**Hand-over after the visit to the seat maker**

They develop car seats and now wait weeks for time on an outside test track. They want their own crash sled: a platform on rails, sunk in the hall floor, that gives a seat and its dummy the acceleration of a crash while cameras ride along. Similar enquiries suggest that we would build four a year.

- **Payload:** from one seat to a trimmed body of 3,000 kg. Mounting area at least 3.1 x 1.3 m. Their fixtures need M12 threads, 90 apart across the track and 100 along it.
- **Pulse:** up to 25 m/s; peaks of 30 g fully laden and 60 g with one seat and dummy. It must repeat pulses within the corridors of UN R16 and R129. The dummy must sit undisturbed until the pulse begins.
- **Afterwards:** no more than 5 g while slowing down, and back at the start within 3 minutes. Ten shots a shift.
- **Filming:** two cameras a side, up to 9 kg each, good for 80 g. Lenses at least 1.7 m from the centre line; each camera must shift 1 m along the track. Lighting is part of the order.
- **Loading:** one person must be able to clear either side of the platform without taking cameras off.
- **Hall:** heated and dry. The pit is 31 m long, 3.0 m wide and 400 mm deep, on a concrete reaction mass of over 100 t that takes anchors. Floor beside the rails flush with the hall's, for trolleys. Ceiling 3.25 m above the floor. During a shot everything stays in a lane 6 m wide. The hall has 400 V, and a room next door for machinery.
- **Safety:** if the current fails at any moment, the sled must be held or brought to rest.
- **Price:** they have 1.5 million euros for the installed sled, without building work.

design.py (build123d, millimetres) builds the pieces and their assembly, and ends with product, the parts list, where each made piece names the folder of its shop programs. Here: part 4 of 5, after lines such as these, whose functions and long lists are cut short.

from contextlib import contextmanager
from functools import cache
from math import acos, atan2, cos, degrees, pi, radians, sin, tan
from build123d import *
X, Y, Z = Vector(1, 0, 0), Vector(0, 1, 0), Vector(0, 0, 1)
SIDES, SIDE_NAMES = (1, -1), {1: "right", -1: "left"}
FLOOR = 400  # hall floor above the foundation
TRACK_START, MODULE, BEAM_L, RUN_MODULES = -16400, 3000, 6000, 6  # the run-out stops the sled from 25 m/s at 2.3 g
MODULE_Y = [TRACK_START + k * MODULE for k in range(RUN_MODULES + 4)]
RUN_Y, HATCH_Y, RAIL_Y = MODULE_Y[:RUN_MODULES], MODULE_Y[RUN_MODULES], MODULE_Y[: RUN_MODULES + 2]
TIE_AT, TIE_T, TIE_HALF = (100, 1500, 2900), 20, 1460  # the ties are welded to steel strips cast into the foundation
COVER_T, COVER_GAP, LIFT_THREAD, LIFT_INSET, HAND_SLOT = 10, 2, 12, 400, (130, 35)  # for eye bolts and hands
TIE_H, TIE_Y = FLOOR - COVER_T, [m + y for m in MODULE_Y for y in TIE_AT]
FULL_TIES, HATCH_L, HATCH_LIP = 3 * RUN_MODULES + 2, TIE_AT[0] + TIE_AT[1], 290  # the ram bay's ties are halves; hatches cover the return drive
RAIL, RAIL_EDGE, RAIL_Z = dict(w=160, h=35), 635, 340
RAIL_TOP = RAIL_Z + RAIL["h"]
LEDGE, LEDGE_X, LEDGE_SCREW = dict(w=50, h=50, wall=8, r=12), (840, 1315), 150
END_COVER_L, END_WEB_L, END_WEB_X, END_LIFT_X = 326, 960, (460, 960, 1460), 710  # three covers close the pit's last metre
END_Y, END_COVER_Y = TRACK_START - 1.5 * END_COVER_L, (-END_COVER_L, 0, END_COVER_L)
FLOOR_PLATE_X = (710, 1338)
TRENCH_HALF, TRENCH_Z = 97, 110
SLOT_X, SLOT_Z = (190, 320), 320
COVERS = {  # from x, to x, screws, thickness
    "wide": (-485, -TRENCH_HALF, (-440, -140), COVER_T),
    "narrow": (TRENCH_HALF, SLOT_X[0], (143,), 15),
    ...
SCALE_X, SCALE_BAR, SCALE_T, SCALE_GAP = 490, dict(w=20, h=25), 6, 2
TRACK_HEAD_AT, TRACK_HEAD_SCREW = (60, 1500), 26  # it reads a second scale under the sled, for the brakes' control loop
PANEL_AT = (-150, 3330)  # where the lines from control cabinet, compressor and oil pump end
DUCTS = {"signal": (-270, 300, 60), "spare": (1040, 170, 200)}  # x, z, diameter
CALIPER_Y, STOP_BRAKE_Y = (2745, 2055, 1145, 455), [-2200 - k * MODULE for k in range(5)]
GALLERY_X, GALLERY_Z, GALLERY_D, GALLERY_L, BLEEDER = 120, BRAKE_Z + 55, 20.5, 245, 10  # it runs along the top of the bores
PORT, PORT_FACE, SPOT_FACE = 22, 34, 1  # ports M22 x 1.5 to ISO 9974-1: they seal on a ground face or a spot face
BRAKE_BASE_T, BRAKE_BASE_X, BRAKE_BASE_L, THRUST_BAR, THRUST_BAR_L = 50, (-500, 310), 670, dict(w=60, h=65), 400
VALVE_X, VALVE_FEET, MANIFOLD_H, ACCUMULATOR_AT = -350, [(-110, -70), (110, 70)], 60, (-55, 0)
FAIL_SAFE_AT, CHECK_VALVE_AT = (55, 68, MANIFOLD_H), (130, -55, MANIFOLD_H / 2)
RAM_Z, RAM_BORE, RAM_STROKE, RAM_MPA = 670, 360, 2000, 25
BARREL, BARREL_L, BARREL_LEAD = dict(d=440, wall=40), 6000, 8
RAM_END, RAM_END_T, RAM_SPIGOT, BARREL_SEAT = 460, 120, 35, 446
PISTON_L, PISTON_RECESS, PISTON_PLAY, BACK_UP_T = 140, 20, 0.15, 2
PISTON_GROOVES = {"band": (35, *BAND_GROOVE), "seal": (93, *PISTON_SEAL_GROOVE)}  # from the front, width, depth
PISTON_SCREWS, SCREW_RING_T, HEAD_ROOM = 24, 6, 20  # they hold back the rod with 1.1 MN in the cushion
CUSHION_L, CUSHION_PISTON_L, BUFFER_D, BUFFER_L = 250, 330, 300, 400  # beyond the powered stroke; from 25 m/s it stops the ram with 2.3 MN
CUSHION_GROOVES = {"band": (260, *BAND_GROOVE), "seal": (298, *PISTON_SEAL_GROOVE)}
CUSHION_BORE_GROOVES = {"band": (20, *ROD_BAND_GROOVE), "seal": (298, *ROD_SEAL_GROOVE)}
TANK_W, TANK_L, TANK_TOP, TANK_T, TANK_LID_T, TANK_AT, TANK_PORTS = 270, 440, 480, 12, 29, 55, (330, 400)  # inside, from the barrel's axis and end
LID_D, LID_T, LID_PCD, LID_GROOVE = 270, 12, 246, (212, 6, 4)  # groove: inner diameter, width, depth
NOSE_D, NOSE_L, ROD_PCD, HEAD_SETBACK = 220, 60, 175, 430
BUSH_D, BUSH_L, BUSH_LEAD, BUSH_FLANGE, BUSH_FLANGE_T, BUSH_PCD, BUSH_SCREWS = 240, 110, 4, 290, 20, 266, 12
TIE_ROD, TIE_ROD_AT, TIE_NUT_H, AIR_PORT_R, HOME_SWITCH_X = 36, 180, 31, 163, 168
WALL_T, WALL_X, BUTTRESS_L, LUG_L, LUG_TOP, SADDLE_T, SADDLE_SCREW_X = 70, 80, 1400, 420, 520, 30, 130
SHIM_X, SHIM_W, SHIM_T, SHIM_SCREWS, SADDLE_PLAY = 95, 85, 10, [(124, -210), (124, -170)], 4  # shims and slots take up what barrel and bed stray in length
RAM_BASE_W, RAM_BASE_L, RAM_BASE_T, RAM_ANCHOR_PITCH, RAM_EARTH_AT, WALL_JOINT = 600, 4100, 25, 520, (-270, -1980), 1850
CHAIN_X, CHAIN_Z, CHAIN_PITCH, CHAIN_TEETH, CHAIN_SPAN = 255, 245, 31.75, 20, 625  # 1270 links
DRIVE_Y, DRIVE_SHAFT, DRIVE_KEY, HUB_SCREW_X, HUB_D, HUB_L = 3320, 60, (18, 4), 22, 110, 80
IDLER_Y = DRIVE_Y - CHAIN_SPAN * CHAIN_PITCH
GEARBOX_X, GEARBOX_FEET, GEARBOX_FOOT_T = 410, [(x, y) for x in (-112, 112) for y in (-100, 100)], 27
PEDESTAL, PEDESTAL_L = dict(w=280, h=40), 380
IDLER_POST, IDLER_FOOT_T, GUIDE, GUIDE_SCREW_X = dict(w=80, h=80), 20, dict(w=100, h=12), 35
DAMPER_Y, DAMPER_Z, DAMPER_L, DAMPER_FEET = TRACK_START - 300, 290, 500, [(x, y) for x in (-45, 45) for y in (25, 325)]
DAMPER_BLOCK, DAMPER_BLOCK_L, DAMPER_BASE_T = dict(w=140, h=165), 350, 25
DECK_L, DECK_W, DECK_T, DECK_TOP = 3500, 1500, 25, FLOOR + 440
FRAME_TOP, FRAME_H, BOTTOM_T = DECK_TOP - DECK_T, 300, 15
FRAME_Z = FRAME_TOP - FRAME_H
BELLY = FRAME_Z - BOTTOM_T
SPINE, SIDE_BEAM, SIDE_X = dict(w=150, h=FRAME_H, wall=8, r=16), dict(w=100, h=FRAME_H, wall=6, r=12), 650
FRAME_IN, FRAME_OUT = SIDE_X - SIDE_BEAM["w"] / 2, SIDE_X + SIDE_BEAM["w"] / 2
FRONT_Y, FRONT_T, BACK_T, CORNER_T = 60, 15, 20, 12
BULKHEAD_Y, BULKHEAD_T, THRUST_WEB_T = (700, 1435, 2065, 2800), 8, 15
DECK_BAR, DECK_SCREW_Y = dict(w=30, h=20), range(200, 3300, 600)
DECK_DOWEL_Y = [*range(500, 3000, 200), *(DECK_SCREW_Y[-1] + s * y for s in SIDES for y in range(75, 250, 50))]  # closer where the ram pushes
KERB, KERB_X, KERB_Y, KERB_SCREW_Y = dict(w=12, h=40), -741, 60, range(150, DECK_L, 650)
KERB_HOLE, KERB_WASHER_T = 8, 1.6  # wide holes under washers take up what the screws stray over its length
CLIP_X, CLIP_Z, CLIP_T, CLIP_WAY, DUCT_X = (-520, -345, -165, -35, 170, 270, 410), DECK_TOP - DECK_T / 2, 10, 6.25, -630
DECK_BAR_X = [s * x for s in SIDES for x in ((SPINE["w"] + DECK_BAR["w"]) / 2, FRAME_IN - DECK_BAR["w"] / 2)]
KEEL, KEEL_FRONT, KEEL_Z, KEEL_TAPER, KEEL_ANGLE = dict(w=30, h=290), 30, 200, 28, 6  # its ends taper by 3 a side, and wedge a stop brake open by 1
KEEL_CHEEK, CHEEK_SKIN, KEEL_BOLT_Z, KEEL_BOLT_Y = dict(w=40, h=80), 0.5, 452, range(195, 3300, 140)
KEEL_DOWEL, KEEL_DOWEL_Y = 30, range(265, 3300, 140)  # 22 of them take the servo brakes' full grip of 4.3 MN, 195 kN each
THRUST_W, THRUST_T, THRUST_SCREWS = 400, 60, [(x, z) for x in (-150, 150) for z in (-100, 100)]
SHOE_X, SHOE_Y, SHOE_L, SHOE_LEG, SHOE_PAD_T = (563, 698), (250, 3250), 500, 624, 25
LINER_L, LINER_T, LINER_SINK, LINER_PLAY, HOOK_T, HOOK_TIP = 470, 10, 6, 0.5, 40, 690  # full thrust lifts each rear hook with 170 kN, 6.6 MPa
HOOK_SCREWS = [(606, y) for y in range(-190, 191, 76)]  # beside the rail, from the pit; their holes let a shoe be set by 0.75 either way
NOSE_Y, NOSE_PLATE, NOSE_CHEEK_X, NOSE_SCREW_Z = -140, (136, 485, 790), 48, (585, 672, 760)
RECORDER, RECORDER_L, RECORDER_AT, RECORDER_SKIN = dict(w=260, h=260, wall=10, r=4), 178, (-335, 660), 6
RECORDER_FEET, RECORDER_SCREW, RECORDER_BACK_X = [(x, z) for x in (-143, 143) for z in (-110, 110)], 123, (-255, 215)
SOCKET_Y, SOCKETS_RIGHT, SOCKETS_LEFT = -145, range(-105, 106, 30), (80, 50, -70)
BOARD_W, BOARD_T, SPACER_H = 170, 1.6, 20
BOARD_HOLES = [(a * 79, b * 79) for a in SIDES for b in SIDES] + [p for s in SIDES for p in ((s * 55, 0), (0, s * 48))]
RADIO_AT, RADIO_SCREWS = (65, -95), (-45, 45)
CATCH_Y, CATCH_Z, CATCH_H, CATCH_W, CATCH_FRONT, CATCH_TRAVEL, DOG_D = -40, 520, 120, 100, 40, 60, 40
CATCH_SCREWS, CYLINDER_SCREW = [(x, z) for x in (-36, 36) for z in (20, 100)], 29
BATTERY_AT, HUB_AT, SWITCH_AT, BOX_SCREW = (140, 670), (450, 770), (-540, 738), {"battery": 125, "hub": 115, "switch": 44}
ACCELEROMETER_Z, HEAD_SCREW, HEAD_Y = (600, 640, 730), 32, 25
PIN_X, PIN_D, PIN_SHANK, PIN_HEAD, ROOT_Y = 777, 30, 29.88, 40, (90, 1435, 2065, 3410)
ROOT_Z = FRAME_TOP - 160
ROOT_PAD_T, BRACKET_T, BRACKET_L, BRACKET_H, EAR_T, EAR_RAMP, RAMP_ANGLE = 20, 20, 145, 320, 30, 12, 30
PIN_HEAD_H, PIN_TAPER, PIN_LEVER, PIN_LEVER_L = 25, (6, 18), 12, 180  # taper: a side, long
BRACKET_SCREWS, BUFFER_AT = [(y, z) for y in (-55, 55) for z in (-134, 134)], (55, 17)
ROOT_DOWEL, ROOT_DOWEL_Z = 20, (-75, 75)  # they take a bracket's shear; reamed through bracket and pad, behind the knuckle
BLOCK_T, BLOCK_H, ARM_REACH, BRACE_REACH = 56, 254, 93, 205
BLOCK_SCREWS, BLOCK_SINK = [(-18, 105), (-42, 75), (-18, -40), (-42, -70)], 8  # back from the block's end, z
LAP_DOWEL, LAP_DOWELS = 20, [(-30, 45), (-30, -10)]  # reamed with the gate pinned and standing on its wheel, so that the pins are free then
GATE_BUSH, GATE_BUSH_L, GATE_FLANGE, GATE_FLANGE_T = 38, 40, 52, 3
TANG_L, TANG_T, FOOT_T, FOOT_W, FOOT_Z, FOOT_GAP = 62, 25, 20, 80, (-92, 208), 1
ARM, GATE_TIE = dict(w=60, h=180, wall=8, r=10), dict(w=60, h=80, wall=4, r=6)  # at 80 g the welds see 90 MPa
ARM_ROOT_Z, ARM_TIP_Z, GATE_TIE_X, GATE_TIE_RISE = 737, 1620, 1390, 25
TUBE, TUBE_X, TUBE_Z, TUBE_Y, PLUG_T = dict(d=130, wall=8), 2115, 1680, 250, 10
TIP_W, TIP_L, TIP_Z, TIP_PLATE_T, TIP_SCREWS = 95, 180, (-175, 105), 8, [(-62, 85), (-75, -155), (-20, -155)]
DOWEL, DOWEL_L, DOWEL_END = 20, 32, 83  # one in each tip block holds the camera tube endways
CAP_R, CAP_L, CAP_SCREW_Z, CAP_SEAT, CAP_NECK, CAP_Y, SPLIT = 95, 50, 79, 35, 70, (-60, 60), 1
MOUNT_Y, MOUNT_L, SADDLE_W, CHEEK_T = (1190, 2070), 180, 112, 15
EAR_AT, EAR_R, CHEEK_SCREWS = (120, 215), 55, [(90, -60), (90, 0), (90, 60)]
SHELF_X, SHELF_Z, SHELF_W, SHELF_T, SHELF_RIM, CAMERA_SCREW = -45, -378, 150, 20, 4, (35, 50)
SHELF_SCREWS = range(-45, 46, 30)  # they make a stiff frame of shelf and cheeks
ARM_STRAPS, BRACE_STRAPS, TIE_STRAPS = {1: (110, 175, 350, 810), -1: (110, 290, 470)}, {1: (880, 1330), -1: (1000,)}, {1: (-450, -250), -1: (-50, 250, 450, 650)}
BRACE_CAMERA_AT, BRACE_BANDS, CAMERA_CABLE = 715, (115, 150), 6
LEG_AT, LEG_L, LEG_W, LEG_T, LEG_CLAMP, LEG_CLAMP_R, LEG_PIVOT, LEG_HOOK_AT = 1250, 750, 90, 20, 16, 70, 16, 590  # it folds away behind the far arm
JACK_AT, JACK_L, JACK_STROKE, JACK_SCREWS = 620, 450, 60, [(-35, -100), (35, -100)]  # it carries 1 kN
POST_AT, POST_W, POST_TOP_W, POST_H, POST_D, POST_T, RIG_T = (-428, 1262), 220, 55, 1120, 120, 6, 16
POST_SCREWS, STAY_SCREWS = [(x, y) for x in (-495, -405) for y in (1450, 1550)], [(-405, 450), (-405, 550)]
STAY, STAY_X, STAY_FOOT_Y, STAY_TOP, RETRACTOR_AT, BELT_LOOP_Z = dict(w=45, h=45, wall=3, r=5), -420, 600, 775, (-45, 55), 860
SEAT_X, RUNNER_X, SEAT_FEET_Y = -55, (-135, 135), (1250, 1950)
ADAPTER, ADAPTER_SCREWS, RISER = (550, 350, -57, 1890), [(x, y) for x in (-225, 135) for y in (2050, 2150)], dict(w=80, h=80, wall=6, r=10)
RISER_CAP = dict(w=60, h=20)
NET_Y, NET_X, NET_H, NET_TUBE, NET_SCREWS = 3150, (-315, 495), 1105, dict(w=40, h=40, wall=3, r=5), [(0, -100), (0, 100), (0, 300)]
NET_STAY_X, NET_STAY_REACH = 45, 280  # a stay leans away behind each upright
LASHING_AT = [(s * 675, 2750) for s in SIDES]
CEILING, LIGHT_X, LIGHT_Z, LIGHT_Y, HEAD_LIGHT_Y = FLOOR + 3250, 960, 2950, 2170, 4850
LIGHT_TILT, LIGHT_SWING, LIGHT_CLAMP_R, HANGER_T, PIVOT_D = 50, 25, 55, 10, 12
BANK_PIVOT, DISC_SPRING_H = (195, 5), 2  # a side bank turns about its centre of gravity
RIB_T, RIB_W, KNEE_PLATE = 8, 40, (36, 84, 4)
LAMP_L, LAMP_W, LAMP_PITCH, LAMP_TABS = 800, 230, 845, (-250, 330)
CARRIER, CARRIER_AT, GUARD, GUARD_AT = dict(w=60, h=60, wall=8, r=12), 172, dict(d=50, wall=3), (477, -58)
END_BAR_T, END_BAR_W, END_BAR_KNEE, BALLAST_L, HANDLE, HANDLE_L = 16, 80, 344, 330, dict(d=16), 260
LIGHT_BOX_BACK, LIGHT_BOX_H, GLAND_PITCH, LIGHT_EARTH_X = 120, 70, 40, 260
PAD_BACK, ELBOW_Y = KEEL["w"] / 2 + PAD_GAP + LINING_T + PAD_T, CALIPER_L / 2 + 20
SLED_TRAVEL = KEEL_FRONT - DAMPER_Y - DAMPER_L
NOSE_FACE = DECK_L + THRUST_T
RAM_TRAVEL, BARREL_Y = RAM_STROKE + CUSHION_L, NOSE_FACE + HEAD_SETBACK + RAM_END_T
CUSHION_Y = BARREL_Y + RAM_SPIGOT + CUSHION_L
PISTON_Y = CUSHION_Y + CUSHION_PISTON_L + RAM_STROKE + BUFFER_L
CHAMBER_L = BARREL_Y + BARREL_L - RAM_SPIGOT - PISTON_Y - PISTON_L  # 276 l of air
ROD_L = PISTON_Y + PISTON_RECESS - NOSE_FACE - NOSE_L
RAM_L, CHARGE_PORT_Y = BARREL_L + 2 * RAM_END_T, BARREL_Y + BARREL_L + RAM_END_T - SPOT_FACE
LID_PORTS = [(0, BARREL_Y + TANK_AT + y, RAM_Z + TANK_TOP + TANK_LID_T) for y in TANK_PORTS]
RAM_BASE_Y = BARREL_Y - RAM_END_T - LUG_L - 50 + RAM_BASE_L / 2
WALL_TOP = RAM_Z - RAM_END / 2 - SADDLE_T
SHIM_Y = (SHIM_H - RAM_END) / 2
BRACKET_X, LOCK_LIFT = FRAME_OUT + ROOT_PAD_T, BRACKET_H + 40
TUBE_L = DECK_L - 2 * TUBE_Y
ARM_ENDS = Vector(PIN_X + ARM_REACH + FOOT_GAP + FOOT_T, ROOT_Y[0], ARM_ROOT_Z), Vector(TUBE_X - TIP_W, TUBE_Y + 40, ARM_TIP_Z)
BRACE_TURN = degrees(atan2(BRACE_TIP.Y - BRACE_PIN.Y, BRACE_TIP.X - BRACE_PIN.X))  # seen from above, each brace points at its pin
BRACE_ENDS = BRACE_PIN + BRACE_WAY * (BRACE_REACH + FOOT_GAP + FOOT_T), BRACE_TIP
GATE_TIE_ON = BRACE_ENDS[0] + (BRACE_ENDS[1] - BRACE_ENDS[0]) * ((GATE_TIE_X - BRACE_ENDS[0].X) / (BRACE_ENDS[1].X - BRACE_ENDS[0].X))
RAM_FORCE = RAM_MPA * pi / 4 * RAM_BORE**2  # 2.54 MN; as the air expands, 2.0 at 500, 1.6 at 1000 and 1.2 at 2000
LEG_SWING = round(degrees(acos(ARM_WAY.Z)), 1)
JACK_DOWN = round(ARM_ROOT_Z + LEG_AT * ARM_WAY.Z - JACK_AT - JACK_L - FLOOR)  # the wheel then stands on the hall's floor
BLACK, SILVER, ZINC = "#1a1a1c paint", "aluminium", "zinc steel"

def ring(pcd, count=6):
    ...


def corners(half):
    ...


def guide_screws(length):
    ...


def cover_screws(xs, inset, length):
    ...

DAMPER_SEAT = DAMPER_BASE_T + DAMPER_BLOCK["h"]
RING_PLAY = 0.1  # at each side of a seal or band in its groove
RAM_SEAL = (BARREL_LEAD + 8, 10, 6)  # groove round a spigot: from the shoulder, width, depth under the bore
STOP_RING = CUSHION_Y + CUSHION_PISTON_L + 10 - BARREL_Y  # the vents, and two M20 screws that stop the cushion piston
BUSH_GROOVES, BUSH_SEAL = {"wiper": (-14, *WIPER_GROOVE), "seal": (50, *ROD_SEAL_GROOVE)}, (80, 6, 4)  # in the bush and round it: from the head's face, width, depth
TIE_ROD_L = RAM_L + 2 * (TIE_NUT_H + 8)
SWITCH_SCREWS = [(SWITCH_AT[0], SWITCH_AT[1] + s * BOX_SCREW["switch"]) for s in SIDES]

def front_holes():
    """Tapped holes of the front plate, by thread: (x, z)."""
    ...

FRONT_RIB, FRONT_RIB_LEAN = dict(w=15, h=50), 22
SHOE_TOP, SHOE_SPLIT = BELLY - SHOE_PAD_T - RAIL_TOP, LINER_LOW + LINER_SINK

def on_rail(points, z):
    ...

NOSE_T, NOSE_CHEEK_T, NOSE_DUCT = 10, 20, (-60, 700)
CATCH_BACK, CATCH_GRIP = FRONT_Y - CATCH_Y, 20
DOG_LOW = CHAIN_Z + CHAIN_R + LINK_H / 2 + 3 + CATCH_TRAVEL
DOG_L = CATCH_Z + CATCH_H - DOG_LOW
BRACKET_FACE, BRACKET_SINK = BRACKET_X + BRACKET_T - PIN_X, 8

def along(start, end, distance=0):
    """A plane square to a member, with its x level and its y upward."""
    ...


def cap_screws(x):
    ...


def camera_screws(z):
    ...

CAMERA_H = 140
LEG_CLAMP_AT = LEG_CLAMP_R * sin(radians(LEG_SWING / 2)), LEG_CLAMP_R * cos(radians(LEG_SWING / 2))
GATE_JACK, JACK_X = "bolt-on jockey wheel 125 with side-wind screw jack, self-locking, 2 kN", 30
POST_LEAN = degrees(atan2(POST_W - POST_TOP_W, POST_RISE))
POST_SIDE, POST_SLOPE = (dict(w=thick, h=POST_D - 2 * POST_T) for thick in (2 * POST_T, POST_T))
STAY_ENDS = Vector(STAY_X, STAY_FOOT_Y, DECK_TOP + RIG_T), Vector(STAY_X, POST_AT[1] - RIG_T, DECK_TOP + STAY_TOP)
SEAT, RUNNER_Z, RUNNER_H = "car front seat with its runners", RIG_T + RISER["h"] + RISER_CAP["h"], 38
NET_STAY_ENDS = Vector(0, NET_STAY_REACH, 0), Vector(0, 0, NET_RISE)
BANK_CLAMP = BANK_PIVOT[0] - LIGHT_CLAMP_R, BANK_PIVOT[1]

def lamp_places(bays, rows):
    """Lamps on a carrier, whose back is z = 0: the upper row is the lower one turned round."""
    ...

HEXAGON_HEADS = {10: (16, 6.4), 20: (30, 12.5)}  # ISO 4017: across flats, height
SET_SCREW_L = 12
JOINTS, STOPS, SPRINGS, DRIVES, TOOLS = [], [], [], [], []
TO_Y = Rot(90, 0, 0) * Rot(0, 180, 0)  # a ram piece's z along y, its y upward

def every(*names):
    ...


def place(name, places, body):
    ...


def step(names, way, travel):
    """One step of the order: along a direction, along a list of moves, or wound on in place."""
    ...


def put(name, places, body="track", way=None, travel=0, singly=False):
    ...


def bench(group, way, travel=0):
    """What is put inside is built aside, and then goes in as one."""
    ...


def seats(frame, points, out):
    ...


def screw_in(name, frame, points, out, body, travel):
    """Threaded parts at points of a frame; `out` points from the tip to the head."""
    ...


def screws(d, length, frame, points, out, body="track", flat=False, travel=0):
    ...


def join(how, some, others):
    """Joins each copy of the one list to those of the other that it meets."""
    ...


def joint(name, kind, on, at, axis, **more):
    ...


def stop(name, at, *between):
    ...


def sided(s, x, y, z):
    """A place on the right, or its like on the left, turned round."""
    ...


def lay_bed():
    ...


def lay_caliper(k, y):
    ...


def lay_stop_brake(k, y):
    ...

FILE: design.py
def lay_ram():
    start = BARREL_Y - RAM_END_T

    def at(y):
        return Pos(0, y, RAM_Z) * TO_Y

    def rings(body, y, grooves, *names):
        for name, (groove, _, _) in zip(names, grooves.values()):
            put(name, at(y + groove + RING_PLAY), body, "opened")

    head, cap = at(BARREL_Y), at(BARREL_Y + BARREL_L) * Rot(0, 180, 0)
    saddle_y = (start + RAM_END_T / 2, start + RAM_L - RAM_END_T / 2)
    with bench("ram bed", Z, FLOOR):
        base = put("Ram base", Pos(0, RAM_BASE_Y, 0)) + put("Ram base", Pos(0, RAM_BASE_Y + RAM_BASE_L, 0), way=Z, travel=50)
        rear, front = (put(name, [Pos(s * WALL_X, start, 0) for s in SIDES], way=Z, travel=WALL_TOP) for name in ("Ram wall", "Head wall"))
        join("weld", rear, front)
        join("weld", rear + front, base + put("Ram saddle", [Pos(0, y, WALL_TOP) for y in saddle_y], way=Z, travel=500))
    screws(8, 16, Pos(0, RAM_BASE_Y, RAM_BASE_T), [RAM_EARTH_AT], Z)
    with bench("ram", Z, 600):
        with bench("barrel and tank", None):
            barrel, tank = put("Barrel", head), at(BARREL_Y + TANK_AT)
            ends = put("Tank end", [tank * Pos(0, 0, z) for z in (-TANK_T, TANK_L)], way=Z, travel=60)
            sides = put("Tank side", [tank * Pos(0, 0, TANK_L / 2) * Rot(0, turn, 0) for turn in (0, 180)], way=Z, travel=TANK_TOP)
            join("weld", ends + sides, barrel + put("Tank lid", tank * Pos(0, TANK_TOP, 0), way=Z, travel=20))
            join("weld", ends, sides)
        pegs = [screws(20, 50, head, [(s * BARREL["d"] / 2, 0, STOP_RING)], X * s)[0] for s in SIDES]
        with bench("piston and rod", Y, ROD_L + PISTON_L + CHAMBER_L + 100):
            piston = put("Ram piston", at(PISTON_Y), "ram")
            rod = put("Ram rod", at(NOSE_FACE + NOSE_L), "ram", -Y, 40)
            back = PISTON_Y + PISTON_L
            put("Screw ring", at(back - HEAD_ROOM), "ram", Y, 30)
            screws(12, 130, at(back - HEAD_ROOM + SCREW_RING_T), ring(ROD_PCD, PISTON_SCREWS), Z, "ram")
            put("Lid seal", at(back - LID_GROOVE[2] + 2.5), "ram", Y, 10)
            put("Piston lid", at(back), "ram", Y, 10)
            screws(8, 25, at(back + LID_T), ring(LID_PCD), Z, "ram", flat=True)
            rings("ram", PISTON_Y, PISTON_GROOVES, "Wear band", "Piston seal")
            join("press", rod, put("Ram buffer", at(PISTON_Y - BUFFER_L), "ram", -Y, ROD_L))
        with bench("cushion piston", -Y, CUSHION_Y + CUSHION_PISTON_L - NOSE_FACE):
            put("Cushion piston", at(CUSHION_Y), "cushion")
            rings("cushion", CUSHION_Y, CUSHION_GROOVES, "Wear band", "Piston seal")
            rings("cushion", CUSHION_Y, CUSHION_BORE_GROOVES, "Rod band", "Rod seal")
        seal_seat, back_up = Pos(0, 0, RAM_SEAL[0] + (RAM_SEAL[1] + BACK_UP_T) / 2), Pos(0, 0, RAM_SEAL[0])
        with bench("cap", Y, CHAMBER_L + 60):
            join("weld", put("Ram cap", cap), put("Stop tube", cap * Pos(0, 0, RAM_SPIGOT), way=-Y, travel=20))
            put("Barrel seal", cap * seal_seat, way=-Y, travel=CHAMBER_L + 60)
            put("Back-up ring", cap * back_up, way="opened")
        with bench("head", -Y, HEAD_SETBACK + RAM_END_T + 50):
            put("Ram head", head)
            put("Barrel seal", head * seal_seat, way=Y, travel=40)
            put("Back-up ring", head * back_up, way="opened")
            with bench("gland", -Y, BUSH_L + 20):
                put("Rod bush", at(start))
                rings("track", start, BUSH_GROOVES, "Rod wiper", "Rod seal")
                put("Bush seal", at(start + BUSH_SEAL[0] + BUSH_SEAL[1] / 2), way=Y, travel=40)
            screws(10, 35, at(start - BUSH_FLANGE_T), ring(BUSH_PCD, BUSH_SCREWS), -Z)
        join("press", piston + every("Cushion piston") + every("Rod bush"), every("Piston seal") + every("Rod seal"))  # squeezed into their grooves
        put("Tie rod", [at(start - TIE_NUT_H - 8) * Pos(a, b, 0) for a, b in corners(TIE_ROD_AT)], way=Y, travel=TIE_ROD_L)
        for end in (head, cap):
            screw_in("Tie rod nut", end, [(a, b, -RAM_END_T) for a, b in corners(TIE_ROD_AT)], -Z, "track", 50)
        put("Ram nose", at(NOSE_FACE), "ram", -Y, 40)
        screws(12, 80, at(NOSE_FACE), ring(ROD_PCD), -Z, "ram", flat=True)
        screw_in("Home switch", head, [(HOME_SWITCH_X, 0, -RAM_END_T)], -Z, "track", 25)
    screws(16, 50, Pos(0, 0, WALL_TOP), [(s * SADDLE_SCREW_X, y) for s in SIDES for y in saddle_y], -Z)
    for s in SIDES:  # in between the lugs, and then aside behind one
        put("Ram shim", at(start - SHIM_T / 2) * sided(s, 0, SHIM_Y, 0), way=[X * (s * SHIM_X), Y * -(LUG_L + 2 * SHIM_T)])
    screws(8, 25, at(start - SHIM_T), [(s * x, y) for s in SIDES for x, y in SHIM_SCREWS], -Z)
    put("Air valve", cap * Pos(0, AIR_PORT_R, SPOT_FACE - RAM_END_T) * Rot(0, 180, 0), way=Y, travel=20)
    put("Air valve", Pos(LID_PORTS[0]) * Rot(0, 0, 90), way=Z, travel=20)
    put("Level switch", Pos(LID_PORTS[1]), way=Z, travel=290)
    joint("cushion", "slide", "track", (0, CUSHION_Y, RAM_Z), -Y, range=[0, CUSHION_L])
    stop("cushion", 0, "Cushion piston-1", pegs[0])
    stop("cushion", CUSHION_L, "Cushion piston-1", "Ram head-1")
    joint("ram", "slide", "track", (0, PISTON_Y, RAM_Z), -Y, range=[0, RAM_TRAVEL], after={"sled": RAM_TRAVEL, "cushion": CUSHION_L})
    stop("ram", 0, "Piston lid-1", "Stop tube-1")
    stop("ram", RAM_TRAVEL, "Ram buffer-1", "Cushion piston-1")
    DRIVES.append({"joint": "ram", "by": barrel + piston, "rated": 2000000, "peak": round(RAM_FORCE), "speed": 25000})


def lay_return():
    motor, idler = Pos(GEARBOX_X, DRIVE_Y, CHAIN_Z), Pos(CHAIN_X, IDLER_Y, CHAIN_Z)
    with bench("return drive", [X * 15, Z * (FLOOR + 50)]):
        put("Pedestal", Pos(GEARBOX_X, DRIVE_Y, PEDESTAL["h"] / 2))
        unit = place("Gear motor", [motor], "track") + place("Motor shaft", [motor], "chain drive")
        step(unit, Z, 30)
        screws(16, 50, Pos(GEARBOX_X, DRIVE_Y, PEDESTAL["h"] + GEARBOX_FOOT_T), GEARBOX_FEET, Z)
        wheel = Pos(CHAIN_X, DRIVE_Y, CHAIN_Z)
        put("Drive sprocket", wheel, "chain drive", -X, 60)
        screw_in("Set screw", wheel, [(HUB_SCREW_X, DRIVE_SHAFT / 2 + SET_SCREW_L, 0)], Y, "chain drive", 120)
    with bench("idler stand", Z, FLOOR + 50):
        stand = Pos(CHAIN_X + 30 + IDLER_POST["w"] / 2, IDLER_Y, 0)
        with bench("idler post", None):
            join("weld", put("Idler foot", stand), put("Idler post", stand * Pos(0, 0, IDLER_FOOT_T), way=Z, travel=20))
        step(place("Idler bearing", [idler], "track") + place("Idler sprocket", [idler], "idler"), -X, 20)
        screws(20, 75, idler, [(-12, 0, 0)], -X)
    for name, length, modules in (("Chain guide", MODULE, RUN_Y), ("Short chain guide", HATCH_L, [HATCH_Y])):
        guides = [Pos(CHAIN_X, y, SLOT_Z + GUIDE["h"] / 2) for y in modules]
        put(name, guides, way=Z, travel=100)
        screws(8, 25, Pos(), [guide.position + p for guide in guides for p in guide_screws(length)], Z, flat=True, travel=100)
    put("Return chain", Pos(CHAIN_X, (DRIVE_Y + IDLER_Y) / 2, CHAIN_Z), way="threaded")
    joint("chain drive", "hinge", "track", (CHAIN_X, DRIVE_Y, CHAIN_Z), X)
    joint("idler", "hinge", "track", idler.position, X)
    DRIVES.append({"joint": "chain drive", "by": unit, "rated": 2400, "peak": 2400, "speed": 120, "brake": True})  # the inverter limits the torque


SHOES = [sided(s, RAIL_EDGE, y, RAIL_TOP) for s in SIDES for y in SHOE_Y]


def lay_frame():
    middle, on = FRAME_Z + FRAME_H / 2, dict(body="sled", way=Z, travel=FRAME_H + 20)
    bottom = put("Bottom plate", Pos(0, 0, BELLY), "sled")
    cheek = put("Tapped keel cheek", Pos(-KEEL["w"] / 2, KEEL_FRONT, BELLY), "sled", -Z, 20)
    pads = put("Shoe pad", SHOES, "sled", -Z, 20)
    spine = put("Spine", Pos(0, 0, middle), **on)
    beams = put("Side beam", [Pos(s * SIDE_X, 0, middle) for s in SIDES], **on)
    webs = put("Bulkhead", [Pos(s * (FRAME_IN + SPINE["w"] / 2) / 2, y, middle) for s in SIDES for y in BULKHEAD_Y], **on)
    front = put("Front plate", Pos(0, FRONT_Y, FRAME_Z), **on)
    back = put("Back plate", Pos(0, DECK_L, FRAME_Z), **on)
    doublers = put("Thrust web", [Pos(s * (SPINE["w"] + THRUST_WEB_T) / 2, 0, FRAME_Z) for s in SIDES], **on)
    bars = put("Deck bar", [Pos(x, 0, FRAME_TOP - DECK_BAR["h"] / 2) for x in DECK_BAR_X], **on)
    caps = put("Corner plate", [sided(s, SIDE_X, CORNER_T / 2, FRAME_Z) for s in SIDES], **on)
    noses = put("Nose cheek", [Pos(s * NOSE_CHEEK_X, 0, 0) for s in SIDES], "sled", -Y, 50)
    rib = put("Front rib", Pos(560, FRONT_Y - FRONT_RIB["h"] / 2, FRAME_Z) * Rot(0, -FRONT_RIB_LEAN, 0), "sled", -Y, 70)
    for s in SIDES:
        join("weld", beams, put("Root pad", [sided(s, FRAME_OUT, y, ROOT_Z) for y in ROOT_Y], "sled", X * s, 30))
    join("weld", bottom, cheek + pads + spine + beams + webs + front + back)
    join("weld", spine + beams, webs + front + back + caps + doublers + bars)
    join("weld", back, doublers)
    join("weld", front, noses + rib)


def lay_electronics():
    case = Pos(RECORDER_AT[0], FRONT_Y - RECORDER_SKIN, RECORDER_AT[1])
    with bench("recorder", -Y, 80):
        join("weld", put("Recorder back", case * Pos(0, RECORDER_SKIN, 0), "sled"), put("Recorder case", case, "sled", -Y, 20))
        screw_in("Board spacer", case, [(x, 0, z) for x, z in BOARD_HOLES], -Y, "sled", RECORDER_L + 10)
        board = case * Pos(0, -SPACER_H, 0) * Rot(90, 0, 0)
        put("Recorder board", board, "sled", -Y, RECORDER_L)
        screws(3, 8, board, [(x, y, BOARD_T) for x, y in BOARD_HOLES], Z, "sled", travel=RECORDER_L)
        for s, heights in ((1, SOCKETS_RIGHT), (-1, SOCKETS_LEFT)):
            screw_in("Socket", case, [(s * RECORDER["w"] / 2, SOCKET_Y, z) for z in heights], X * s, "sled", 20)
        radio = case * Pos(*RADIO_AT, RECORDER["h"] / 2)
        put("Radio", radio, "sled", Z, 10)
        screws(5, 12, radio, [(x, 0, 4) for x in RADIO_SCREWS], Z, "sled")
        put("Recorder lid", case * Pos(0, -RECORDER_L, 0), "sled", -Y, 10)
        screws(5, 16, case, [(x, -RECORDER_L - RECORDER_SKIN, z) for x, z in corners(RECORDER_SCREW)], -Y, "sled")
    tapped = front_holes()[8]
    screws(8, 16, Pos(), [(x, FRONT_Y - RECORDER_SKIN, z) for x, z in tapped[:4]], -Y, "sled")
    for name, (x, z) in (("Battery", BATTERY_AT), ("Camera hub", HUB_AT)):
        put(name, Pos(x, FRONT_Y, z), "sled", -Y, 220)
    screws(8, 16, Pos(), [(x, FRONT_Y - 5, z) for x, z in tapped[4:8]], -Y, "sled")
    put("Camera switch", Pos(SWITCH_AT[0], FRONT_Y - RECORDER_SKIN, SWITCH_AT[1]), "sled", -Y, 220)
    screws(8, 20, Pos(), [(x, FRONT_Y - RECORDER_SKIN - 5, z) for x, z in SWITCH_SCREWS], -Y, "sled")
    screw_in("Accelerometer", Pos(), [(0, FRONT_Y, z) for z in ACCELEROMETER_Z], -Y, "sled", 230)
    low = NOSE_PLATE[1]
    put("Nose plate", Pos(0, NOSE_Y, low), "sled", -Y, 20)
    screws(12, 30, Pos(), [(s * NOSE_CHEEK_X, NOSE_Y - NOSE_T, z) for s in SIDES for z in NOSE_SCREW_Z], -Y, "sled")
    head = Pos(SCALE_X, HEAD_Y, BELLY)
    put("Reading head", head, "sled", -Z, 20)
    screws(6, 40, head, [(s * HEAD_SCREW, 0, -30) for s in SIDES], -Z, "sled")

    block = Pos(CHAIN_X, CATCH_Y, CATCH_Z)
    top = block * Pos(0, 0, CATCH_H)
    put("Catch block", block, "sled", -Y, 120)
    screws(10, 30, block, [(x, CATCH_BACK - CATCH_GRIP, z) for x, z in CATCH_SCREWS], -Y, "sled", travel=150)
    with bench("catch", Z, DOG_L + 20):
        unit = place("Catch cylinder", [top], "sled") + place("Catch rod", [top], "catch")
        step(unit, None, 0)
        put("Catch dog", Pos(CHAIN_X, CATCH_Y, DOG_LOW), "catch", -Z, 25)
    screws(6, 20, top, [(0, s * CYLINDER_SCREW, 8) for s in SIDES], Z, "sled")
    joint("catch", "slide", "sled", top.position, -Z, range=[0, CATCH_TRAVEL])
    stop("catch", 0, *unit)
    stop("catch", CATCH_TRAVEL, *unit)
    DRIVES.append({"joint": "catch", "by": unit, "rated": 400, "peak": 600, "speed": 30, "brake": True})


def lay_sled():
    with bench("sled", -Y, NOSE_FACE - TRACK_START + 100):
        with bench("frame", None):
            lay_frame()
        keel, row = put("Keel", Pos(0, KEEL_FRONT, KEEL_Z) * Rot(0, -90, 0), "sled", X, 40), Pos(KEEL["w"] / 2, KEEL_FRONT, KEEL_BOLT_Z)
        screws(20, 70, row, [(0, y, 0) for y in KEEL_BOLT_Y], X, "sled")
        join("press", keel + every("Tapped keel cheek"), put("Keel dowel", seats(row, [(0, y, 0) for y in KEEL_DOWEL_Y], -X), "sled", X, 80))
        join("glue", every("Bottom plate"), put("Position scale", Pos(TRACK_HEAD_AT[0], DECK_L - MODULE / 2, BELLY - SCALE_T), "sled", -Z, 20))
        thrust = Pos(0, DECK_L, RAM_Z)
        put("Thrust plate", thrust, "sled", Y, 20)
        screws(12, 80, thrust, [(x, THRUST_T, z) for x, z in THRUST_SCREWS], Y, "sled", flat=True)
        lay_electronics()
        deck = put("Deck", Pos(0, DECK_L / 2, DECK_TOP), "sled", Z, 50)
        screws(12, 40, Pos(0, 0, DECK_TOP), [(x, y) for x in DECK_BAR_X for y in DECK_SCREW_Y], Z, "sled", flat=True)
        join("press", deck + every("Deck bar"), put("Deck dowel", seats(Pos(0, 0, DECK_TOP), [(x, y) for x in DECK_BAR_X for y in DECK_DOWEL_Y], -Z), "sled", Z, 50))
        put("Deck kerb", Pos(KERB_X, 0, DECK_TOP + KERB["h"] / 2), "sled", Z, 20)
        kerb = Pos(KERB_X, 0, DECK_TOP + KERB["h"])
        put("Kerb washer", [kerb * Pos(0, y) for y in KERB_SCREW_Y], "sled", Z, 10)
        screws(6, 55, kerb, [(0, y, KERB_WASHER_T) for y in KERB_SCREW_Y], Z, "sled")
        put("Cable clip", [Pos(x, 0, CLIP_Z) for x in CLIP_X], "sled", Z, 30)
        screws(4, 20, Pos(0, -CLIP_T, CLIP_Z), [(x, 0) for x in CLIP_X], -Y, "sled")
        join("glue", every("Corner plate"), put("Cable duct", Pos(DUCT_X, 0, FRAME_Z + 5), "sled", -Y, 20))
        for name in ("Shoe", "Shoe liner", "Shoe hook"):
            put(name, SHOES, "sled", -Z, 70)
        for shoe in SHOES:
            screws(16, 200, shoe, on_rail(HOOK_SCREWS, SHOE_SPLIT - HOOK_T), -Z, "sled")
    with bench("damper stand", -Y, DAMPER_BLOCK_L):
        join("weld", put("Damper base", Pos(0, DAMPER_Y + DAMPER_BLOCK_L / 2, 0)), put("Damper block", Pos(0, DAMPER_Y, DAMPER_BASE_T + DAMPER_BLOCK["h"] / 2), way=Z, travel=20))
    put("End damper", Pos(0, DAMPER_Y, DAMPER_Z), way=Z, travel=250)
    screws(20, 50, Pos(0, DAMPER_Y, DAMPER_SEAT + 20), DAMPER_FEET, Z)
    put("End cover", [Pos(0, END_Y + y, FLOOR) for y in END_COVER_Y], way=Z, travel=30)
    screws(8, 25, Pos(0, END_Y, FLOOR), [(s * x, y) for s in SIDES for x in END_WEB_X for y in END_COVER_Y], Z, flat=True)
    joint("sled", "slide", "track", (0, DECK_L / 2, RAIL_TOP), -Y, range=[0, SLED_TRAVEL])
    stop("sled", 0, "Thrust plate-1", "Ram nose-1")
    stop("sled", SLED_TRAVEL, "Keel-1", "End damper-1")
    TOOLS.append({"on": "Deck-1", "at": (0, DECK_L / 2, DECK_TOP), "payload_kg": 3000})


def lay_covers():
    def lay(name, x0, x1, xs, thick, where, inset=TIE_AT[0], length=MODULE):
        places = [sided(s, (x0 + x1) / 2, m + length / 2, FLOOR) for s, m in where]
        put(name, places, way=Z, travel=30)
        heads = [(p * Pos(at)).position for p in places for at in cover_screws([x - (x0 + x1) / 2 for x in xs], inset, length)]
        screws(8, thick + (10 if name == "Floor plate" else 15), Pos(), heads, Z, flat=True)

    both = [(s, m) for s in SIDES for m in MODULE_Y]
    lay("Floor plate", *FLOOR_PLATE_X, LEDGE_X, COVER_T, both, LEDGE_SCREW)
    for kind, hatch in (("wide", "wide"), ("narrow", "chain")):
        lay(f"{kind.title()} cover", *COVERS[kind], [(1, m) for m in RUN_Y])
        lay(f"{hatch.title()} hatch", *COVERS[hatch], [(1, HATCH_Y)], length=HATCH_L)
    lay("Side cover", *COVERS["side"], [(s, m) for s, m in both if s > 0 or m > HATCH_Y])
    lay("Edge cover", *COVERS["edge"], both)
    join("glue", put("Position scale", [Pos(SCALE_X, m + MODULE / 2, TIE_H) for m in RUN_Y], way=Z, travel=20), every("Scale bar"))


def flip(point, s, far=False):
    """A point of the right gate's near half, carried to the left side or the far half."""
    return Vector(s * point.X, DECK_L - point.Y if far else point.Y, point.Z)


def member(ends, s, far=False, distance=0):
    return along(*(flip(p, s, far) for p in ends), distance)


def arm_place(s, far):
    """The mirror image of an arm is the same tube, end for end."""
    frame, hand = along(*ARM_ENDS), -s if far else s
    x, z = (Vector(s * v.X, -v.Y if far else v.Y, v.Z) * hand for v in (frame.x_dir, frame.z_dir))
    return Plane(flip((ARM_ENDS[0] + ARM_ENDS[1]) / 2, s, far), x_dir=x, z_dir=z).location


def lay_mount(s, side, k, y):
    body, frame = f"{side} camera {k + 1}", sided(s, TUBE_X, y, TUBE_Z)
    shelf = frame * Pos(SHELF_X, 0, SHELF_Z)
    with bench(body, X * s, 300):
        saddle = put("Mount saddle", frame, body)
        for e in SIDES:
            put("Mount cheek", frame * Pos(0, e * (MOUNT_L + CHEEK_T) / 2, 0), body, Y * (e * s), 20)
            screws(10, 35, frame, [(a, e * (MOUNT_L / 2 + CHEEK_T), b) for a, b in CHEEK_SCREWS], Y * e, body)
        put("Camera shelf", shelf, body, -Z, 40)
        for e in SIDES:
            screws(8, 30, shelf, [(a, e * (MOUNT_L / 2 + CHEEK_T), 0) for a in SHELF_SCREWS], Y * e, body)
        camera = put("Camera", shelf * Pos(0, 0, SHELF_T / 2), body, X * -s, 200)
        screws(8, 30, shelf, camera_screws(-SHELF_T / 2), -Z, body)
    caps = put("Clamp cap", [frame * Pos(0, c, 0) * Rot(0, 0, 180) for c in CAP_Y], body, X * -s, 80)
    screws(10, 55, frame, cap_screws(-CAP_SEAT), -X, body, travel=250)
    tube, half = every("Camera tube")[-1], MOUNT_L / 2 + CHEEK_T + 10  # over the heads of the cheek screws
    first = TUBE_Y + TIP_L / 2 + CAP_Y[1] + CAP_L / 2 + half
    ends = (first, MOUNT_Y[1] - 2 * half) if k == 0 else (MOUNT_Y[0] + 2 * half, DECK_L - first)
    reach = [end - y for end in ends]  # the camera's cable is strapped anew for each place and tilt
    joint(body, "turn-slide", f"{side} gate", frame.position, Y, range={"slide": reach, "turn": [-180, 180]}, holds_by=[caps[0], tube])
    TOOLS.append({"on": camera[0], "at": tuple(shelf.position + Z * (CAMERA_H / 2)), "payload_kg": 9})


def on_leg(s, out, distance=0):
    """A place on the back of the far arm, so many leg thicknesses out from it."""
    return member(ARM_ENDS, s, True, LEG_AT).location * Pos(s * (ARM["w"] / 2 + out * LEG_T), 0, -distance)


def lay_leg(s):
    """Let down and wound onto the floor, its wheel takes the gate's weight off the lock pins and carries it as it swings."""
    gate, body, wheel = (f"{SIDE_NAMES[s]} {word}" for word in ("gate", "leg", "jack"))
    frame, seat = member(ARM_ENDS, s, True, LEG_AT), on_leg(s, 2, JACK_AT) * sided(s, 0, 0, 0)
    leg = put("Gate leg", on_leg(s, 1.5), body, -frame.y_dir, LEG_W)
    screw_in("Leg pivot", on_leg(s, 1), [(0, 0, 0)], X * s, gate, 45)
    clamp = screws(LEG_CLAMP, 35, on_leg(s, 2), [(0, *LEG_CLAMP_AT)], X * s, gate)
    unit = place("Gate jack", [seat], body) + place("Jack wheel", [seat], wheel)
    step(unit, frame.x_dir * s, 30)
    screws(10, 25, seat, [(8, y, z) for y, z in JACK_SCREWS], X, body, travel=60)
    joint(body, "hinge", gate, on_leg(s, 1.5).position, -frame.x_dir, range=[0, LEG_SWING], holds_by=clamp + leg)
    joint(wheel, "slide", body, (seat * Pos(JACK_X, 0, 0)).position, -frame.z_dir, range=[0, JACK_STROKE], holds_by=unit)
    for name, end, pair in ((body, LEG_SWING, clamp + leg), (wheel, JACK_STROKE, unit)):
        stop(name, 0, *pair)
        stop(name, end, *pair)


def lay_gate(s):
    side, out = SIDE_NAMES[s], X * s
    gate, roots = f"{side} gate", [sided(s, PIN_X, y, ROOT_Z) for y in ROOT_Y]
    reaches = (ARM_REACH, BRACE_REACH, BRACE_REACH, ARM_REACH)
    knuckles = [Pos(s * PIN_X, y, ROOT_Z) * Rot(0, 0, s * turn) for y, turn in zip(ROOT_Y, (0, BRACE_TURN, -BRACE_TURN, 0))]
    tips = [sided(s, TUBE_X, y, TUBE_Z) for y in (TUBE_Y + TIP_L / 2, DECK_L - TUBE_Y - TIP_L / 2)]
    brackets = put("Root bracket", roots, "sled", out, 20)
    for root, bracket in zip(roots, brackets):
        screws(16, 30, root, [(BRACKET_FACE - BRACKET_SINK, a, b) for a, b in BRACKET_SCREWS], X, "sled", travel=40)
        join("press", [bracket] + every("Root pad"), put("Root dowel", seats(root, [(BRACKET_FACE, 0, z) for z in ROOT_DOWEL_Z], -X), "sled", out, 45))
    buffer = screw_in("Gate buffer", roots[0], [(BRACKET_FACE, -s * BUFFER_AT[0], BUFFER_AT[1])], X, "sled", 20)
    home = screw_in("Gate stop", roots[-1], [(-BLOCK_T / 2 - HEXAGON_HEADS[10][1], 0, 0)], X, "sled", 25)
    blocks = []
    with bench(gate, out, 120):
        with bench(gate + " weldment", None):
            tie = put("Gate tie", sided(s, GATE_TIE_X, DECK_L / 2, GATE_TIE_ON.Z + GATE_TIE_RISE), gate)
            tubes = {}
            for far, tip in enumerate(tips):
                brace = "Brace" if (s < 0) == far else "Mirrored brace"
                tubes["Brace", far] = put(brace, member(BRACE_ENDS, s, far, (BRACE_ENDS[1] - BRACE_ENDS[0]).length / 2).location, gate, Y * (2 * far - 1), 50)
                block = put("Tip block", tip, gate, out, 30)
                tubes["Arm", far] = put("Arm", arm_place(s, far), gate, -out, 30)
                join("weld", block, tubes["Arm", far] + tubes["Brace", far])
                join("weld", tie, tubes["Brace", far])
                tubes["Tip", far] = block
            for pin, reach, tube in zip(knuckles, reaches, (("Arm", 0), ("Brace", 0), ("Brace", 1), ("Arm", 1))):
                join("weld", tubes[tube], put("Root foot", pin * sided(s, reach + FOOT_GAP, 0, 0), gate, Plane(pin).x_dir * -s, 30))
            for name, at in (("Leg plate", on_leg(s, 0.5)), ("Leg hook", on_leg(s, 1.5, LEG_HOOK_AT) * Rot(0, 90 - 90 * s, 0))):
                join("weld", tubes["Arm", 1], put(name, at, gate, Y, 30))
        for k, (pin, reach) in enumerate(zip(knuckles, reaches)):
            with bench(f"{side} knuckle {k + 1}", -Plane(pin).y_dir, 50):
                blocks += put(f"{side.title()} {'arm' if reach == ARM_REACH else 'brace'} block", pin, gate)
                for e in SIDES:
                    join("press", blocks[-1:], put("Gate bush", seats(pin, [(0, 0, e * BLOCK_H / 2)], Z * -e), gate, Z * e, GATE_BUSH_L + 5))
            screws(16, 30, pin, [(s * (reach + a), BLOCK_SINK - BLOCK_T / 2, b) for a, b in BLOCK_SCREWS], -Y, gate, travel=45)
            join("press", blocks[-1:], put("Lap dowel", seats(pin, [(s * (reach + a), -BLOCK_T / 2, b) for a, b in LAP_DOWELS], Y), gate, -Plane(pin).y_dir, 45))
        for far, tip in enumerate(tips):
            join("press", tubes["Tip", far], screw_in("Tube dowel", tip, [(-DOWEL_END, 0, 0)], X, gate, 100))
        with bench(side + " camera tube", out, 100):
            tube = put("Camera tube", sided(s, TUBE_X, DECK_L / 2, TUBE_Z), gate)
            for e in SIDES:
                join("weld", tube, put("Tube plug", seats(Pos(s * TUBE_X, DECK_L / 2, TUBE_Z), [(0, e * TUBE_L / 2, 0)], Y * -e), gate, Y * e, 20))
        for e, tip in zip((-1, 1), tips):
            put("Clamp cap", [tip * Pos(0, c, 0) for c in CAP_Y], gate, out, 80)
            screws(10, 55, tip, cap_screws(CAP_SEAT), X, gate)
            put("Tip plate", tip * Pos(0, e * s * (TIP_L + TIP_PLATE_T) / 2, 0), gate, Y * e, 20)
            screws(8, 20, tip, [(a, e * s * (TIP_L / 2 + TIP_PLATE_T), b) for a, b in TIP_SCREWS], Y * (e * s), gate)
    pins = [root * Pos(0, 0, BRACKET_H / 2) for root in roots]
    for k, (root, pin) in enumerate(zip(roots, pins)):
        lock = f"{side} lock {k}"
        if k:
            with bench(lock, Z, LOCK_LIFT):
                copy = put("Gate pin", pin, lock)
                join("press", copy, put("Pin lever", seats(Pos(pin.position), [(0, -PIN_HEAD / 2, PIN_HEAD_H / 2)], Y), lock, Y, 50))
        else:
            put("Gate pin", pin, "sled", Z, LOCK_LIFT)
        grub = screw_in("Set screw", root, [(PIN_SHANK / 2 + SET_SCREW_L, 0, (EAR_T - BRACKET_H) / 2)], X, "sled", 20)
        if k:  # its set screw is slackened first
            joint(lock, "slide", "sled", pin.position, Z, range=[0, LOCK_LIFT], loose=True, holds_by=grub + copy)
    # On its upright pin and its wheel the gate is swung by hand, and stays where it is left
    joint(gate, "hinge", "sled", roots[0].position, Z * -s, range=[0, 90], after={f"{side} leg": LEG_SWING, f"{side} jack": JACK_DOWN})
    stop(gate, 90, blocks[0], buffer[0])
    stop(gate, 0, blocks[-1], home[0])
    lay_leg(s)
    for k, y in enumerate(MOUNT_Y):
        lay_mount(s, side, k, y)
    for name, ends, spots in (("Arm", ARM_ENDS, ARM_STRAPS), ("Brace", BRACE_ENDS, BRACE_STRAPS)):
        join("tie", tubes[name, 0], put("Arm strap", [member(ends, s, False, d).location for d in spots[s]], gate, "tied"))
    join("tie", tie, put("Tie strap", [Pos(s * GATE_TIE_X, DECK_L / 2 + y, GATE_TIE_ON.Z + GATE_TIE_RISE) * Rot(90, 0, 0) for y in TIE_STRAPS[s]], gate, "tied"))
    foot = member(BRACE_ENDS, s, True, BRACE_CAMERA_AT).location
    camera = put("Brace camera", foot, gate, Z, 200)
    join("clamp", tubes["Brace", 1] + camera, put("Band clamp", [foot * Pos(0, 0, d) for d in BRACE_BANDS], gate, "wound"))

def lay_rig():
    deck, top = Pos(0, 0, DECK_TOP), DECK_TOP + RIG_T
    post, half = Pos(*POST_AT, top), POST_W / 2
    head = Pos(STAY_X, POST_AT[1], DECK_TOP + STAY_TOP - 8)
    with bench("post", Z, 50):
        with bench("post weldment", None):
            base = put("Post base", deck * Pos(*POST_AT), "sled")
            sides = put("Post side", post * Pos(half - POST_SIDE["w"] / 2, POST_D / 2, 0), "sled", Z, 20)
            sides += put("Post slope", post * Pos(POST_T / 2 / cos(radians(POST_LEAN)) - half, POST_D / 2, 0) * Rot(0, POST_LEAN, 0), "sled", Z, 20)
            faces = put("Post face", [post * Pos(0, y, 0) for y in (POST_T / 2, POST_D - POST_T / 2)], "sled", Z, POST_H)
            plate = put("Stay head", head, "sled", -Y, 20)
            stay = put("Stay", along(*STAY_ENDS).location, "sled", -Y, 20)
            join("weld", faces, sides + base + plate)
            join("weld", stay, plate + put("Stay foot", deck * Pos(STAY_X, STAY_FOOT_Y), "sled", -Z, 20))
        retractor = head * Pos(RETRACTOR_AT[0], 0, RETRACTOR_AT[1])
        put("Belt retractor", retractor, "sled", -X, 120)
        screws(10, 16, retractor, [(0, 4, 0)], Y, "sled")
        loop = post * Pos(half, POST_D / 2, BELT_LOOP_Z)
        put("Belt loop", loop, "sled", X, 20)
        screws(10, 20, loop, [(8, 0, 0)], X, "sled")
    with bench("adapter", Z, 50):
        plate, across = put("Seat adapter", deck * Pos(*ADAPTER[2:]), "sled"), Pos(ADAPTER[2], SEAT_FEET_Y[1], top) * Rot(0, 0, 90)
        riser = put("Seat riser", across * Pos(0, 0, RISER["h"] / 2), "sled", Z, 20)
        join("weld", riser, plate + put("Riser cap", across * Pos(0, 0, RISER["h"] + RISER_CAP["h"] / 2), "sled", Z, 20))
    with bench("net", Z, 50):
        with bench("net frame", None):
            bar = put("Net bar", deck * Pos(sum(NET_X) / 2, NET_Y, NET_H - NET_TUBE["h"] / 2) * Rot(0, 0, 90), "sled")
            uprights = put("Net upright", [Pos(x, NET_Y, top) for x in NET_X], "sled", -Z, 20)
            uprights += put("Net stay", [Pos(x + s * NET_STAY_X, NET_Y, top) * along(*NET_STAY_ENDS).location for s, x in zip(SIDES, NET_X)], "sled", -Z, 20)
            join("weld", uprights, bar + put("Net foot", [deck * Pos(x, NET_Y) for x in NET_X], "sled", -Z, 20))
        put("Catch net", deck * Pos(0, NET_Y), "sled", "threaded")
    put("Lashing ring", [sided(s, abs(x), y, DECK_TOP) for s, (x, y) in zip(SIDES, LASHING_AT)], "sled", Z, 20)
    screws(12, 40, Pos(0, 0, top), POST_SCREWS + STAY_SCREWS + ADAPTER_SCREWS + LASHING_AT + [(x + a, NET_Y + b) for x in NET_X for a, b in NET_SCREWS], Z, "sled")
    seat = place("Seat", [deck * Pos(SEAT_X, SEAT_FEET_Y[0])], "sled") + place("Seat runner", [deck * Pos(x, SEAT_FEET_Y[0]) for x in RUNNER_X], "sled")
    step(seat, Z, 200)
    screws(12, 30, deck, [(x, SEAT_FEET_Y[0], 8) for x in RUNNER_X], Z, "sled")
    screws(12, 25, deck, [(x, SEAT_FEET_Y[1], RUNNER_Z + 8) for x in RUNNER_X], Z, "sled")


def lay_light(body, hung, bays, rows, fed):
    size, half = "Long" if bays > 1 else "Short", bays * LAMP_PITCH / 2
    frame, axis = hung * Rot(0, LIGHT_TILT, 0), Plane(hung).y_dir
    up, beam = Plane(frame).z_dir, frame * Pos(CARRIER_AT, 0, 0)
    pivot, clamp = (BANK_PIVOT, BANK_CLAMP) if bays > 1 else ((0, 0), (LIGHT_CLAMP_R, 0))
    hangers = []
    for e in SIDES:
        beside = Pos(0, e * (half + END_BAR_T + HANGER_T / 2), 0)
        with bench(f"{body} hanger {len(hangers) + 1}", -Z, 50):
            if bays > 1:
                hangers += put("Hanger arm", frame * beside)
                beside *= Pos(0, e * HANGER_T, 0)
                rod = put("Bank hanger", hung * beside, way=axis * e, travel=20)
                join("weld", hangers[-1:], rod)
            else:
                rod = put("Hanger", hung * beside)
                hangers += rod
            join("weld", rod, put("Ceiling plate", hung * beside * Pos(0, 0, CEILING - LIGHT_Z), way=Z, travel=20))
    put("Light box", hung * Pos(0, fed * (half - LIGHT_BOX_BACK), CEILING - LIGHT_Z), way=-Z, travel=50)
    with bench(body, -Z, 200):
        with bench(body + " frame", None):
            tubes = put(f"{size} guard", frame * Pos(GUARD_AT[0], 0, GUARD_AT[1]), body)
            ribs = put("Bank rib", [frame * Pos(0, k * LAMP_PITCH - half, 0) for k in range(1, bays)], body, axis, 2 * half, singly=True)
            tubes += put(f"{size} carrier", beam, body, up, 100)
            join("weld", ribs, tubes)
            for e in SIDES:
                bar = put("End bar", frame * Pos(0, e * (half + END_BAR_T / 2), 0), body, axis * e, 20)
                join("weld", bar, tubes)
                if bays == 1:
                    cheek = put("Lamp cheek", frame * Pos(120, e * (half + END_BAR_T + CARRIER["w"] / 2), 0) * Rot(0, 0, -90), body, axis * e, 20)
                    join("weld", cheek, bar + put("Lamp handle", seats(frame, [(400, e * (half + END_BAR_T + CARRIER["w"]), 0)], Y * e), body, axis * e, 20))
        lamps = [beam * Pos(0, 0, CARRIER["h"] / 2) * p for p in lamp_places(bays, rows)]
        put("Floodlight", lamps, body, up, 130)
        screws(8, 12, Pos(), [(lamp * Pos(0, y, 4)).position for lamp in lamps for y in LAMP_TABS], up, body)
        screws(8, 12, frame, [(LIGHT_EARTH_X, fed * (half + END_BAR_T / 2), END_BAR_W / 2)], Z, body)
        for e in SIDES * (bays > 1):
            knee = frame * Pos(END_BAR_KNEE, e * (half + END_BAR_T + KNEE_PLATE[2] / 2), 0)
            put("Knee plate", knee, body, axis * e, 10)
            screws(8, 16, knee, [(0, e * KNEE_PLATE[2] / 2, 0)], Y * e, body)
    clamps = []
    for e in SIDES:
        face = e * (half + END_BAR_T + HANGER_T)
        screw_in("Friction washer", frame, [(pivot[0], face, pivot[1])], Y * e, body, 10)
        screw_in("Pivot screw", frame, [(pivot[0], face - e * HANGER_T, pivot[1])], Y * e, body, 30)
        clamps += screws(10, 25, frame, [(clamp[0], face, clamp[1])], Y * e, body)
    joint(body, "hinge", "track", (frame * Pos(pivot[0], 0, pivot[1])).position, axis, range=[-LIGHT_SWING, LIGHT_SWING], holds_by=[clamps[0], hangers[0]])
    for s in SIDES:
        stop(body, s * LIGHT_SWING, clamps[0], hangers[0])


LIGHTS = [  # body, place of its frame, lamps in a row, rows, end that is fed
    ("right lights", sided(1, LIGHT_X, LIGHT_Y, LIGHT_Z), 4, 2, 1),
    ("left lights", sided(-1, LIGHT_X, LIGHT_Y, LIGHT_Z), 4, 2, -1),
    ("head light", Pos(0, HEAD_LIGHT_Y, LIGHT_Z) * Rot(0, 0, 90), 1, 1, -1),
]


def lay_out():
    lay_bed()
    for k, y in enumerate(CALIPER_Y, 1):
        lay_caliper(k, y)
    for k, y in enumerate(STOP_BRAKE_Y, 1):
        lay_stop_brake(k, y)
    lay_ram()
    lay_return()
    lay_covers()
    lay_sled()
    for s in SIDES:
        lay_gate(s)
    lay_rig()
    for light in LIGHTS:
        lay_light(*light)


def cable(d, finish, body, *points):
    """A cable or hose through corner points, each rounded to three diameters or more. A name among the points changes the body."""
    stations = []
    for point in points:
        if isinstance(point, str):
            body = point
        else:
            stations.append((body, Vector(point)))
    legs = [b[1] - a[1] for a, b in zip(stations, stations[1:])]
    through = [(*stations[0], legs[0])]
    for (on, corner), into, onward in zip(stations[1:], legs, legs[1:]):
        back = min(5 * d, 0.48 * into.length, 0.48 * onward.length)
        through += [(on, corner - into.normalized() * back, into), (on, corner + onward.normalized() * back, onward)]
    through.append((*stations[-1], legs[-1]))
    return {"d": d, "finish": finish, "through": [[on, [round(v, 1) for v in at], [round(v, 3) for v in way.normalized()]] for on, at, way in through]}


RUBBER, WHITE_SHEATH, BLUE_SHEATH = "black rubber", "#d8d8d4 plastic", "#2848a0 plastic"
BLACK_SHEATH, EARTH_SHEATH = "#202022 plastic", "#6a8a28 plastic"


def brake_cables():
    (px, py), low, (duct, high, _) = PANEL_AT, BRAKE_BASE_T + MANIFOLD_H / 2, DUCTS["signal"]
    runs, first, pairs = [], CALIPER_Y[0], list(zip(CALIPER_Y, CALIPER_Y[1:]))
    for k, x in enumerate((VALVE_X - 95, VALVE_X - 60)):  # oil pressure and return, from manifold to manifold
        runs.append(cable(18, RUBBER, "track", (px - 145, py - 90 * k, 100), (x, py - 90 * k, 100), (x, first + 90, low)))
        runs += [cable(18, RUBBER, "track", (x, a - 90, low), (x, b + 90, low)) for a, b in pairs]
    x = BRAKE_BASE_X[0] - 15  # the oil that eases the stop brakes
    runs.append(cable(14, RUBBER, "track", (px - 145, py + 90, 100), (x, py + 90, 100), (x, STOP_BRAKE_Y[0] + 60, 100), (-150, STOP_BRAKE_Y[0] + 60, 100)))
    runs += [cable(14, RUBBER, "track", (-150, a - 60, 100), (x, a - 60, 100), (x, b + 60, 100), (-150, b + 60, 100)) for a, b in zip(STOP_BRAKE_Y, STOP_BRAKE_Y[1:])]
    for d, x, into, out, rise in ((8, duct, 15, -50, 140), (6, duct - 18, FAIL_SAFE_AT[1] + 8, FAIL_SAFE_AT[1] - 8, 70)):  # servo valves' bus, stop circuit
        top = BRAKE_BASE_T + MANIFOLD_H + rise
        runs.append(cable(d, BLACK_SHEATH, "track", (x + 50, py - 70, 260), (x + 50, py - 70, high + 15), (x, py - 170, high), (x, first + into, high), (x, first + into, top)))
        runs += [cable(d, BLACK_SHEATH, "track", (x, a + out, top), (x, a + out, high), (x, b + into, high), (x, b + into, top)) for a, b in pairs]
    (a, b), x, z = TRACK_HEAD_AT, duct + 18, TRENCH_Z + 15
    runs.append(cable(6, BLACK_SHEATH, "track", (x + 50, py - 70, 260), (x + 50, py - 70, high + 15), (x, py - 170, high), (x, b + 100, high), (x, b + 100, z), (a, b + 100, z), (a, b + 20, z)))
    for y in CALIPER_Y:
        for s, z, x in ((1, 115, VALVE_X + 25), (-1, 140, VALVE_X + 50)):  # steel pipes 16 x 2
            for e in SIDES:
                end = y + e * ELBOW_Y
                runs.append(cable(16, ZINC, "track", (s * GALLERY_X, end, BRAKE_BASE_T + GALLERY_Z - 30), (s * GALLERY_X, end, z), (x, end, z), (x, y + e * 200, low), (x, y + e * 90, low)))
    return runs
